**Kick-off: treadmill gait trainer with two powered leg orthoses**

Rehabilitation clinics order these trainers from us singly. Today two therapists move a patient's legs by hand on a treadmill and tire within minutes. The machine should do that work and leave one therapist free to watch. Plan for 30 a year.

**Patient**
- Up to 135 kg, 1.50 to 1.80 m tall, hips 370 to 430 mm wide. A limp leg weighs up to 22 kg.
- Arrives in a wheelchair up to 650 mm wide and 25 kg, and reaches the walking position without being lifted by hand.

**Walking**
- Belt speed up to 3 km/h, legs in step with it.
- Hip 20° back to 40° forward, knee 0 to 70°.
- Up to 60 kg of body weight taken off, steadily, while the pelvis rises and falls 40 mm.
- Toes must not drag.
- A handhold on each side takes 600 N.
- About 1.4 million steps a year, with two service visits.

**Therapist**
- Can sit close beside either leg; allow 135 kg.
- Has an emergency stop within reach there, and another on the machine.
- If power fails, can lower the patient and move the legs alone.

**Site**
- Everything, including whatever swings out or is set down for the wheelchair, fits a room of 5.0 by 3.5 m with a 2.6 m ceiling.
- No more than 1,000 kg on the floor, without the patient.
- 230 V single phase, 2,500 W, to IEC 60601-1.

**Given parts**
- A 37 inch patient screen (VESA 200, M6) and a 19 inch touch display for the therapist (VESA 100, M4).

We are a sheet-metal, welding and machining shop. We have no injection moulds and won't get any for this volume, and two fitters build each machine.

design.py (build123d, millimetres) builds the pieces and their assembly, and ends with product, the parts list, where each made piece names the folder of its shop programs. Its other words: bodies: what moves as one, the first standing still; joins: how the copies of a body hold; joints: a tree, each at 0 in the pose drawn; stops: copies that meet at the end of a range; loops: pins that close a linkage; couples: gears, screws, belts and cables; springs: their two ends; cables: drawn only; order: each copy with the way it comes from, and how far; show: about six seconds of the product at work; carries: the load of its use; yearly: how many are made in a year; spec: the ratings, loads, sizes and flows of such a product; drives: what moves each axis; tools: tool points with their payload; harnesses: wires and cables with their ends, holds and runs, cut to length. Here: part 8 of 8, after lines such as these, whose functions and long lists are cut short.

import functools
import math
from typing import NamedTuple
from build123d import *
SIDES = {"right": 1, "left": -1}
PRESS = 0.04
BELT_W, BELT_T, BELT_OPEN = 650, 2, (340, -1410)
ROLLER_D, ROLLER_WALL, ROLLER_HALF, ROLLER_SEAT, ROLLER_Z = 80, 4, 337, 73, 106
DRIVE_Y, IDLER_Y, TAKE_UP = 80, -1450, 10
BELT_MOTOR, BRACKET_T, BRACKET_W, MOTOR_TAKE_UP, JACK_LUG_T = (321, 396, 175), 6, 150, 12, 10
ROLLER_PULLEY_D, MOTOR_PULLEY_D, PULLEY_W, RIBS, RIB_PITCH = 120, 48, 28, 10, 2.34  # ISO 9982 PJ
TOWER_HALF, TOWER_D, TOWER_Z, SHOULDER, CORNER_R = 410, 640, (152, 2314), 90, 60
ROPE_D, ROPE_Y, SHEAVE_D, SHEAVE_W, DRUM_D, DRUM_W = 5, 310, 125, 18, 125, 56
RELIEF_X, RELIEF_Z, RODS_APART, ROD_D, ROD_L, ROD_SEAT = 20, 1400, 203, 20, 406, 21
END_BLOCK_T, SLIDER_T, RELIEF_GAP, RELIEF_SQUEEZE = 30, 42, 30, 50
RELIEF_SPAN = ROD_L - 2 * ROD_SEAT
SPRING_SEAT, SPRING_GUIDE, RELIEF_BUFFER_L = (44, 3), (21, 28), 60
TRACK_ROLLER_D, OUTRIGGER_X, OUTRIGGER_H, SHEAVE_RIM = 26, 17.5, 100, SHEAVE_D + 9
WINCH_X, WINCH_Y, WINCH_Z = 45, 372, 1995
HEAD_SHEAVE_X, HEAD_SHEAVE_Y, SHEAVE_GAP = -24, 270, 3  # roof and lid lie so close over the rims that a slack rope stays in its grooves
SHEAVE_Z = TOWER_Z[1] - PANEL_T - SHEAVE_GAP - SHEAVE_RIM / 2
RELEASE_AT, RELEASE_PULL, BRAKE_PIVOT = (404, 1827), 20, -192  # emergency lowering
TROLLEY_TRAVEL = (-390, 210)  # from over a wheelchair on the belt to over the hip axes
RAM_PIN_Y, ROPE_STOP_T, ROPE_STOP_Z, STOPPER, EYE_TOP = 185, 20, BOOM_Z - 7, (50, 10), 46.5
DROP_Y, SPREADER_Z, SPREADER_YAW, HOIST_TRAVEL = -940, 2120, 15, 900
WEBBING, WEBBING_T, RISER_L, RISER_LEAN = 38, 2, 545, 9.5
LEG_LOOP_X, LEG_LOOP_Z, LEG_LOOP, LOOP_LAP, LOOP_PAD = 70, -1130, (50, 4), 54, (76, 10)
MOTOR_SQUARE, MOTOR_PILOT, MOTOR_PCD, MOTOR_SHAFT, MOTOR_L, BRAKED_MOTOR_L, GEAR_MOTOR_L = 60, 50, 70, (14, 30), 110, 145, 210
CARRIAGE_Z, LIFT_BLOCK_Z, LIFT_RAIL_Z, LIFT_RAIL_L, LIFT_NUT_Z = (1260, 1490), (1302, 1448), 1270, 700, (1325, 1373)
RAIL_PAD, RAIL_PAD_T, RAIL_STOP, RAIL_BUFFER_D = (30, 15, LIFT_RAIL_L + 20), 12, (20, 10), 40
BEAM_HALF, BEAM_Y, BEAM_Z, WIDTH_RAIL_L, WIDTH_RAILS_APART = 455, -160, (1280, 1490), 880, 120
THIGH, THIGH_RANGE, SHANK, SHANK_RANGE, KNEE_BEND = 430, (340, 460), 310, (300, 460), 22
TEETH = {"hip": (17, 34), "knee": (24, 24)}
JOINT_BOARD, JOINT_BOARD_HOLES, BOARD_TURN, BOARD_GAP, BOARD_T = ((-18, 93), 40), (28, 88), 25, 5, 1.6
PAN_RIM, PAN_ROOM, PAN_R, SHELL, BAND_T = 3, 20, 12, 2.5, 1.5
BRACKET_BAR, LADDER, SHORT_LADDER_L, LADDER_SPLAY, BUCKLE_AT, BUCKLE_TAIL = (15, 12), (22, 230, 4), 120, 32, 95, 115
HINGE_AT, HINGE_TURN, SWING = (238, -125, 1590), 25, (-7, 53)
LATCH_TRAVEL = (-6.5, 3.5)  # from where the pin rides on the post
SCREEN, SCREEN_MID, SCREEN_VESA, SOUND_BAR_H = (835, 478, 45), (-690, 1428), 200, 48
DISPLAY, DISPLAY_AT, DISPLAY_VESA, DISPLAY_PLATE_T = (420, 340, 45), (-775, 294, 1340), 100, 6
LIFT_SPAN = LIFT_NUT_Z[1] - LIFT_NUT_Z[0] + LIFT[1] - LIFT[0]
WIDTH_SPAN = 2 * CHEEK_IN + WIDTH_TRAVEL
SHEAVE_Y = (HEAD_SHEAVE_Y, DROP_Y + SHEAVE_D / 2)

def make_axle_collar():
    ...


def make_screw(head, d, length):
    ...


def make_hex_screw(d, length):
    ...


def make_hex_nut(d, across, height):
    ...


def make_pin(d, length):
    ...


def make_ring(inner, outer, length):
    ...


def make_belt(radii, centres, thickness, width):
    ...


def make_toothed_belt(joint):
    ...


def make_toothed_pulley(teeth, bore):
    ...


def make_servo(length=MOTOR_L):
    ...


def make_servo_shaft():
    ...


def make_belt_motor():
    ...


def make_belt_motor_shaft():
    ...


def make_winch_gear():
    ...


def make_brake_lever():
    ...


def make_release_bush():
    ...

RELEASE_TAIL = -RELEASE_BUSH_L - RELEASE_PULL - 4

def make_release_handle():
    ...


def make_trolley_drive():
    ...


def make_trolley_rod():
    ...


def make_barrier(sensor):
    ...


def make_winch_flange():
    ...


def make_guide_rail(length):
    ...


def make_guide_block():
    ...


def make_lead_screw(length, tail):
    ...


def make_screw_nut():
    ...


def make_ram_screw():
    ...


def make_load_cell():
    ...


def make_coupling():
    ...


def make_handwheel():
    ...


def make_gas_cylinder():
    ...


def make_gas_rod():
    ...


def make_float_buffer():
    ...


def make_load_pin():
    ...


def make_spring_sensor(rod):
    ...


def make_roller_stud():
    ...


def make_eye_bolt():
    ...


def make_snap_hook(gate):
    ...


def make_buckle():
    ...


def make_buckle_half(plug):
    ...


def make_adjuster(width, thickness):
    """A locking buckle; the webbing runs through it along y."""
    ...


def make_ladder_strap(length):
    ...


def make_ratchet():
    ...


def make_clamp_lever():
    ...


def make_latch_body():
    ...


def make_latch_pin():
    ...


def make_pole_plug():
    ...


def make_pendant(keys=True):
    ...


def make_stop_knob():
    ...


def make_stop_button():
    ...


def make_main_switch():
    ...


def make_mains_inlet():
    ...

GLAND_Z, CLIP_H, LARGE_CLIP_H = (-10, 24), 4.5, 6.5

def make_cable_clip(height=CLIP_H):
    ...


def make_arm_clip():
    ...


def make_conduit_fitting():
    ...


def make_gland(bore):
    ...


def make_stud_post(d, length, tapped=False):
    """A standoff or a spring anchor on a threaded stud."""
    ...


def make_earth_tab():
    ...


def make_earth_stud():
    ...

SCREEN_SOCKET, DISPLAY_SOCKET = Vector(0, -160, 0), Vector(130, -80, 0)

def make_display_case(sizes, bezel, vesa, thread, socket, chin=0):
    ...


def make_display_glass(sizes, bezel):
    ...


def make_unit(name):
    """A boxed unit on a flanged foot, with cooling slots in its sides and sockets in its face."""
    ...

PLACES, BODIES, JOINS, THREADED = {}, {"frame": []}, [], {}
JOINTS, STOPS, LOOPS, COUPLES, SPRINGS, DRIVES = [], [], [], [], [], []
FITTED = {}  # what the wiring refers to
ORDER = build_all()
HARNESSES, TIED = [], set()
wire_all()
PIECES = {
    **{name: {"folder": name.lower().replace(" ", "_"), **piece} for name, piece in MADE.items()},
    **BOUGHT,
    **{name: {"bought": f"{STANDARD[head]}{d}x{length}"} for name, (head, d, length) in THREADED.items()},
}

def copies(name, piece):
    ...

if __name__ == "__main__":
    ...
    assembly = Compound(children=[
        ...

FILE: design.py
        *copies("Linear bush", make_ring(ROD_D + 0.04, 32, SLIDER_T)),  # Linear bush
        *copies("Relief buffer", make_ring(*SPRING_GUIDE, RELIEF_BUFFER_L)),  # Relief buffer
        *copies("Encoder magnet", make_pin(6, 2.5)),  # Encoder magnet
        *copies("Limit magnet", make_pin(3, 2)),  # Limit magnet
        *copies("Board spacer", make_ring(3.2, 6, BOARD_GAP)),  # Board spacer
        *copies("Walking belt", make_belt([ROLLER_D / 2] * 2, (IDLER_Y - DRIVE_Y, 0), BELT_T, BELT_W)),  # Walking belt
        *copies("Ribbed belt", make_belt((ROLLER_PULLEY_D / 2, MOTOR_PULLEY_D / 2), (BELT_MOTOR[1] - DRIVE_Y, BELT_MOTOR[2] - ROLLER_Z), 2, RIBS * RIB_PITCH)),  # Ribbed belt
        *copies("Toothed belt hip", make_toothed_belt("hip")),  # Toothed belt hip
        *copies("Toothed belt knee", make_toothed_belt("knee")),  # Toothed belt knee
        *copies("Motor pulley hip", make_toothed_pulley(TEETH["hip"][0], MOTOR_SHAFT[0])),  # Motor pulley hip
        *copies("Nut pulley hip", make_toothed_pulley(TEETH["hip"][1], 25 - PRESS)),  # Nut pulley hip
        *copies("Motor pulley knee", make_toothed_pulley(TEETH["knee"][0], MOTOR_SHAFT[0])),  # Motor pulley knee
        *copies("Nut pulley knee", make_toothed_pulley(TEETH["knee"][1], 25 - PRESS)),  # Nut pulley knee
        *copies("Belt motor", make_belt_motor()),  # Belt motor
        *copies("Belt motor shaft", make_belt_motor_shaft()),  # Belt motor shaft

        *copies("Leg motor", make_servo()),  # Leg motor
        *copies("Leg motor shaft", make_servo_shaft()),  # Leg motor shaft
        *copies("Relief motor", make_servo(BRAKED_MOTOR_L)),  # Relief motor
        *copies("Relief motor shaft", make_servo_shaft()),  # Relief motor shaft
        *copies("Lift motor", make_servo(GEAR_MOTOR_L)),  # Lift motor
        *copies("Lift motor shaft", make_servo_shaft()),  # Lift motor shaft
        *copies("Winch gear motor", make_winch_gear()),  # Winch gear motor
        *copies("Winch flange", make_winch_flange()),  # Winch flange
        *copies("Winch brake lever", make_brake_lever()),  # Winch brake lever
        *copies("Release bush", make_release_bush()),  # Release bush
        *copies("Release handle", make_release_handle()),  # Release handle
        *copies("Trolley drive", make_trolley_drive()),  # Trolley drive
        *copies("Trolley drive rod", make_trolley_rod()),  # Trolley drive rod
        *copies("Hoist limit switch", make_barrier(True)),  # Hoist limit switch
        *copies("Hoist limit reflector", make_barrier(False)),  # Hoist limit reflector
        *copies("Lift rail", make_guide_rail(LIFT_RAIL_L)),  # Lift rail
        *copies("Width rail", make_guide_rail(WIDTH_RAIL_L)),  # Width rail
        *copies("Guide block", make_guide_block()),  # Guide block
        *copies("Lift screw", make_lead_screw(LIFT_SPAN, 50)),  # Lift screw
        *copies("Lift nut", make_screw_nut()),  # Lift nut
        *copies("Width screw", make_lead_screw(WIDTH_SPAN, 50)),  # Width screw
        *copies("Width nut", make_screw_nut()),  # Width nut
        *copies("Relief screw", make_lead_screw(RELIEF_SPAN, 50)),  # Relief screw
        *copies("Relief nut", make_screw_nut()),  # Relief nut
        *copies("Ball screw", make_ram_screw()),  # Ball screw
        *copies("Ball nut", make_screw_nut()),  # Ball nut
        *copies("Load cell", make_load_cell()),  # Load cell
        *copies("Coupling", make_coupling()),  # Coupling
        *copies("Handwheel", make_handwheel()),  # Handwheel
        *copies("Gas spring", make_gas_cylinder()),  # Gas spring
        *copies("Gas spring rod", make_gas_rod()),  # Gas spring rod
        *copies("Float buffer", make_float_buffer()),  # Float buffer
        *copies("Rail buffer", make_ring(RAIL_STOP[0] + 0.1, RAIL_BUFFER_D, RAIL_STOP[1])),  # Rail buffer
        *copies("Load pin", make_load_pin()),  # Load pin
        *copies("Spring sensor", make_spring_sensor(False)),  # Spring sensor
        *copies("Spring sensor rod", make_spring_sensor(True)),  # Spring sensor rod
        *copies("Eye bolt", make_eye_bolt()),  # Eye bolt
        *copies("Rope stopper", make_ring(ROPE_D + 1, *STOPPER)),  # Rope stopper
        *copies("Eye bolt nut", make_hex_nut(10, 16, 5)),  # Eye bolt nut
        *copies("Load pin nut", make_hex_nut(20, 24, 6)),  # Load pin nut
        *copies("Axle collar", make_axle_collar()),  # Axle collar
        *copies("Track roller stud", make_roller_stud()),  # Track roller stud
        *copies("Track roller", make_ring(16.04, TRACK_ROLLER_D, 12)),  # Track roller
        *copies("Track roller nut", make_hex_nut(10, 17, 6)),  # Track roller nut
        *copies("Snap hook", make_snap_hook(False)),  # Snap hook
        *copies("Snap hook gate", make_snap_hook(True)),  # Snap hook gate
        *copies("Front buckle", make_buckle()),  # Front buckle
        *copies("Side buckle", make_buckle()),  # Side buckle
        *copies("Riser adjuster", make_adjuster(WEBBING, WEBBING_T)),  # Riser adjuster
        *copies("Loop buckle", make_adjuster(*LEG_LOOP)),  # Loop buckle
        *copies("Lifter buckle plug", make_buckle_half(True)),  # Lifter buckle plug
        *copies("Lifter buckle socket", make_buckle_half(False)),  # Lifter buckle socket
        *copies("Ladder strap", make_ladder_strap(LADDER[1])),  # Ladder strap
        *copies("Short ladder strap", make_ladder_strap(SHORT_LADDER_L)),  # Short ladder strap
        *copies("Ratchet buckle", make_ratchet()),  # Ratchet buckle
        *copies("Clamp lever", make_clamp_lever()),  # Clamp lever
        *copies("Latch body", make_latch_body()),  # Latch body
        *copies("Weld nut M8", make_hex_nut(8, 14, 6.5)),  # Weld nut M8
        *copies("Latch nut", make_hex_nut(20, 30, 18)),  # Latch nut
        *copies("Latch pin", make_latch_pin()),  # Latch pin
        *copies("Pole plug", make_pole_plug()),  # Pole plug
        *copies("Pendant", make_pendant()),  # Pendant
        *copies("Pendant stop knob", make_stop_knob()),  # Pendant stop knob
        *copies("Handrail stop", make_pendant(False)),  # Handrail stop
        *copies("Handrail stop knob", make_stop_knob()),  # Handrail stop knob
        *copies("Stop button", make_stop_button()),  # Stop button
        *copies("Stop button nut", make_hex_nut(22, 27, 5)),  # Stop button nut
        *copies("Main switch", make_main_switch()),  # Main switch
        *copies("Mains inlet", make_mains_inlet()),  # Mains inlet
        *copies("Cable clip", make_cable_clip()),  # Cable clip
        *copies("Large cable clip", make_cable_clip(LARGE_CLIP_H)),  # Large cable clip
        *copies("Arm clip", make_arm_clip()),  # Arm clip
        *copies("Small gland", make_gland(6.6)),  # Small gland
        *copies("Cable gland", make_gland(12.2)),  # Cable gland
        *copies("Conduit fitting", make_conduit_fitting()),  # Conduit fitting
        *copies("Gland nut", make_hex_nut(20, 24, 5)),  # Gland nut
        *copies("Standoff", make_stud_post(4, PAN_ROOM, True)),  # Standoff
        *copies("Earth tab steel", make_earth_tab()),  # Earth tab steel
        *copies("Earth tab aluminium", make_earth_tab()),  # Earth tab aluminium
        *copies("Earth stud", make_earth_stud()),  # Earth stud
        *copies("Earth bar", make_unit("Earth bar")),  # Earth bar
        *copies("Spring anchor", make_stud_post(5, 26)),  # Spring anchor
        *copies("Patient screen", make_display_case(SCREEN, 8, SCREEN_VESA, 6, SCREEN_SOCKET, SOUND_BAR_H)),  # Patient screen
        *copies("Patient screen panel", make_display_glass(SCREEN, 8)),  # Patient screen panel
        *copies("Operator display", make_display_case(DISPLAY, 20, DISPLAY_VESA, 4, DISPLAY_SOCKET)),  # Operator display
        *copies("Operator display panel", make_display_glass(DISPLAY, 20)),  # Operator display panel
        *copies("Transformer", make_unit("Transformer")),  # Transformer
        *copies("Motor supply", make_unit("Motor supply")),  # Motor supply
        *copies("Belt drive", make_unit("Belt drive")),  # Belt drive
        *copies("Terminal strip", make_unit("Terminal strip")),  # Terminal strip
        *copies("Control supply", make_unit("Control supply")),  # Control supply
        *copies("Contactor", make_unit("Contactor")),  # Contactor
        *copies("Safety relay", make_unit("Safety relay")),  # Safety relay
        *copies("Display computer", make_unit("Display computer")),  # Display computer
        *copies("Controller", make_unit("Controller")),  # Controller
        *copies("Servo drive", make_unit("Servo drive")),  # Servo drive
        *copies("Button screw 3x8", make_screw("Button", 3, 8)),  # Button screw 3x8
        *copies("Button screw 3x10", make_screw("Button", 3, 10)),  # Button screw 3x10
        *copies("Button screw 3x12", make_screw("Button", 3, 12)),  # Button screw 3x12
        *copies("Button screw 4x8", make_screw("Button", 4, 8)),  # Button screw 4x8
        *copies("Button screw 4x10", make_screw("Button", 4, 10)),  # Button screw 4x10
        *copies("Button screw 4x12", make_screw("Button", 4, 12)),  # Button screw 4x12
        *copies("Button screw 4x16", make_screw("Button", 4, 16)),  # Button screw 4x16
        *copies("Button screw 4x25", make_screw("Button", 4, 25)),  # Button screw 4x25
        *copies("Button screw 5x8", make_screw("Button", 5, 8)),  # Button screw 5x8
        *copies("Button screw 5x10", make_screw("Button", 5, 10)),  # Button screw 5x10
        *copies("Button screw 5x12", make_screw("Button", 5, 12)),  # Button screw 5x12
        *copies("Button screw 5x16", make_screw("Button", 5, 16)),  # Button screw 5x16
        *copies("Button screw 6x10", make_screw("Button", 6, 10)),  # Button screw 6x10
        *copies("Button screw 6x16", make_screw("Button", 6, 16)),  # Button screw 6x16
        *copies("Button screw 6x20", make_screw("Button", 6, 20)),  # Button screw 6x20
        *copies("Button screw 6x25", make_screw("Button", 6, 25)),  # Button screw 6x25
        *copies("Cap screw 4x6", make_screw("Cap", 4, 6)),  # Cap screw 4x6
        *copies("Cap screw 4x10", make_screw("Cap", 4, 10)),  # Cap screw 4x10
        *copies("Cap screw 4x12", make_screw("Cap", 4, 12)),  # Cap screw 4x12
        *copies("Cap screw 5x16", make_screw("Cap", 5, 16)),  # Cap screw 5x16
        *copies("Cap screw 5x20", make_screw("Cap", 5, 20)),  # Cap screw 5x20
        *copies("Cap screw 5x25", make_screw("Cap", 5, 25)),  # Cap screw 5x25
        *copies("Cap screw 6x12", make_screw("Cap", 6, 12)),  # Cap screw 6x12
        *copies("Cap screw 6x20", make_screw("Cap", 6, 20)),  # Cap screw 6x20
        *copies("Cap screw 6x22", make_screw("Cap", 6, 22)),  # Cap screw 6x22
        *copies("Cap screw 6x25", make_screw("Cap", 6, 25)),  # Cap screw 6x25
        *copies("Cap screw 6x30", make_screw("Cap", 6, 30)),  # Cap screw 6x30
        *copies("Cap screw 6x35", make_screw("Cap", 6, 35)),  # Cap screw 6x35
        *copies("Cap screw 6x40", make_screw("Cap", 6, 40)),  # Cap screw 6x40
        *copies("Cap screw 6x45", make_screw("Cap", 6, 45)),  # Cap screw 6x45
        *copies("Cap screw 6x55", make_screw("Cap", 6, 55)),  # Cap screw 6x55
        *copies("Cap screw 6x60", make_screw("Cap", 6, 60)),  # Cap screw 6x60
        *copies("Cap screw 8x16", make_screw("Cap", 8, 16)),  # Cap screw 8x16
        *copies("Cap screw 8x20", make_screw("Cap", 8, 20)),  # Cap screw 8x20
        *copies("Cap screw 8x25", make_screw("Cap", 8, 25)),  # Cap screw 8x25
        *copies("Cap screw 8x30", make_screw("Cap", 8, 30)),  # Cap screw 8x30
        *copies("Cap screw 8x35", make_screw("Cap", 8, 35)),  # Cap screw 8x35
        *copies("Cap screw 8x40", make_screw("Cap", 8, 40)),  # Cap screw 8x40
        *copies("Cap screw 8x45", make_screw("Cap", 8, 45)),  # Cap screw 8x45
        *copies("Cap screw 8x50", make_screw("Cap", 8, 50)),  # Cap screw 8x50
        *copies("Cap screw 8x55", make_screw("Cap", 8, 55)),  # Cap screw 8x55
        *copies("Cap screw 8x70", make_screw("Cap", 8, 70)),  # Cap screw 8x70
        *copies("Cap screw 12x25", make_screw("Cap", 12, 25)),  # Cap screw 12x25
        *copies("Hex screw 8x50", make_hex_screw(8, 50)),  # Hex screw 8x50
        *copies("Countersunk screw 6x25", make_screw("Countersunk", 6, 25)),  # Countersunk screw 6x25
        *copies("Countersunk screw 6x30", make_screw("Countersunk", 6, 30)),  # Countersunk screw 6x30
        *copies("Countersunk screw 6x55", make_screw("Countersunk", 6, 55)),  # Countersunk screw 6x55
        *copies("Set screw 4x4", make_screw("Set", 4, 4)),  # Set screw 4x4
        *copies("Set screw 5x6", make_screw("Set", 5, 6)),  # Set screw 5x6
        *copies("Set screw 6x8", make_screw("Set", 6, 8)),  # Set screw 6x8
        *copies("Set screw 6x12", make_screw("Set", 6, 12)),  # Set screw 6x12
        *copies("Tapping screw 3.5x9.5", make_screw("Tapping", 3.5, 9.5)),  # Tapping screw 3.5x9.5
        *copies("Tapping screw 3.5x13", make_screw("Tapping", 3.5, 13)),  # Tapping screw 3.5x13
        *copies("Wood screw 4x12", make_screw("Wood", 4, 12)),  # Wood screw 4x12
    ])


def rope():
    """From the drum round the moving sheave, over the head and drop sheaves, to the spreader's eye."""
    r, low, top = SHEAVE_D / 2, RELIEF_Z + RELIEF_GAP + SLIDER_T / 2, SHEAVE_Z + SHEAVE_D / 2
    up, down, forward = [0, 0, 1], [0, 0, -1], [0, -1, 0]
    return [["frame", [RELIEF_X + r, WINCH_Y - DRUM_D / 2, WINCH_Z], down], ["sheave slider", [RELIEF_X + r, ROPE_Y, low], down], ["sheave slider", [RELIEF_X, ROPE_Y, low - r], [-1, 0, 0]],
            ["sheave slider", [RELIEF_X - r, ROPE_Y, low], up], ["frame", [HEAD_SHEAVE_X, SHEAVE_Y[0] + r, SHEAVE_Z], up], ["frame", [HEAD_SHEAVE_X, SHEAVE_Y[0], top], forward],
            ["trolley", [0, SHEAVE_Y[1], top], forward], ["trolley", [0, DROP_Y, SHEAVE_Z], down], ["trolley", [0, DROP_Y, ROPE_STOP_Z], down], ["spreader", [0, DROP_Y, SPREADER_Z + EYE_TOP], down]]


def release_wire():
    return [[body, [x, *RELEASE_AT], [1, 0, 0]] for body, x in (("release handle", -TOWER_HALF - RELEASE_TAIL), ("brake lever", WINCH_X + BRAKE_PIVOT - 5))]


def session():
    gait = [(24, 5), (8, 14), (-6, 6), (-14, 30), (8, 62), (26, 32)]  # hip and knee angles through one stride
    rise = (-24, 12, 12)  # of the pelvis through one step
    each = lambda joint, value: {f"{name} {joint}": value for name in SIDES}
    show = [{"move": {"trolley": TROLLEY_TRAVEL[1], "lift": -110, "winch": 100}, "seconds": 1.2},
            {"move": {"lift": -40, "winch": 36, **each("width", 130)}, "seconds": 0.8},
            {"move": {**each("swing", SWING[0]), **each("foot pad", 180)}, "seconds": 0.6}, {"move": each("latch", LATCH_TRAVEL[0]), "seconds": 0.1}]
    for k in range(2 * len(gait)):
        move = {"belt": 240 * (k + 1), "pelvis float": rise[k % 3], "relief": -rise[k % 3] / 2, "relief springs": -rise[k % 3] / 2}
        for name, phase in (("right", k), ("left", k + len(gait) // 2)):
            hip, knee = gait[phase % len(gait)]
            move.update({f"{name} hip": hip, f"{name} knee": knee - KNEE_BEND})
        show.append({"move": move, "seconds": 0.4, "steady": True})
    return show


product = {
    "name": "Treadmill gait trainer with two powered leg orthoses",
    "yearly": 30,
    "pieces": PIECES,
    "bodies": BODIES,
    "joins": JOINS,
    "joints": JOINTS,
    "stops": STOPS,
    "loops": LOOPS,
    "couples": COUPLES,
    "springs": SPRINGS,
    "drives": DRIVES,
    "tools": [{"on": "Spreader plate-1", "at": [0, DROP_Y, SPREADER_Z], "payload_kg": 135}] + [{**FITTED[f"{name} ankle cuff"], "payload_kg": 12} for name in SIDES],  # a limp 22 kg leg, as the mass at the ankle cuff with its moment about the hip
    # 230 V 11 A: inlet with breaker, main switch, isolation transformer, terminal strip; from there to the control supply,
    #   and through two contactors in series to the motor supply and the belt drive. The inlet's earth goes straight to a stud on the frame. Frame, hatches, side and rear panels each have a lead to the earth bar;
    #   the other metal panels are bonded by their screws, on masked seats.
    # 48 V 31 A: motor supply, by one fused 2 x 1.5 cable to each of seven servo drives (9 A, 30 A peak), and by a 2 x 0.75 to the trolley's actuator (3.2 A), which the controller runs by CAN.
    # 24 V 10 A: control supply to display computer, controller, safety relay and interface board, which feeds the joint boards.
    # Motors: drives 1 and 2 left hip and knee, 3 lift, 4 winch, 5 relief, 6 and 7 right knee and hip, belt drive the belt;
    #   one cable each holds the phases, the encoder's pairs and, for lift, winch, relief and belt, the brake's pair.
    # Sensors: angle, limits and load cell of each joint on its joint board, and from there by CAN to the interface board;
    #   load pin and spring sensor on the interface board's 0-10 V inputs; the hoist's light barrier on the controller. Both displays hang on the computer's powered HDBaseT ports.
    # Stops: the buttons on the tower, the pendant and the right handrail, two channels each, go to the safety relay. The drives brake at once; after 0.5 s the relay takes safe torque off
    #   on all eight by wire and drops both contactors, and the spring brakes shut. It resets only if both contactors' mirror contacts have closed.
    "cables": [{"d": ROPE_D, "finish": "steel", "through": rope()}, {"d": 2, "finish": "steel", "through": release_wire()}],
    "harnesses": HARNESSES,
    "order": ORDER,
    "show": session(),
    "carries": [{"on": ["Deck-1"], "newtons": 1350}, {"on": ["Trolley axle-1"], "newtons": 1350}, {"on": ["Ramp tread-1"], "newtons": 1600}, {"on": ["Side pad-1"], "newtons": 1350}, {"on": ["Handrail-1"], "newtons": 660}],
    "spec": {"grams": 700000, "volts": 230, "watts": 2500, "size": [None, None, TOWER_Z[1]]},
}
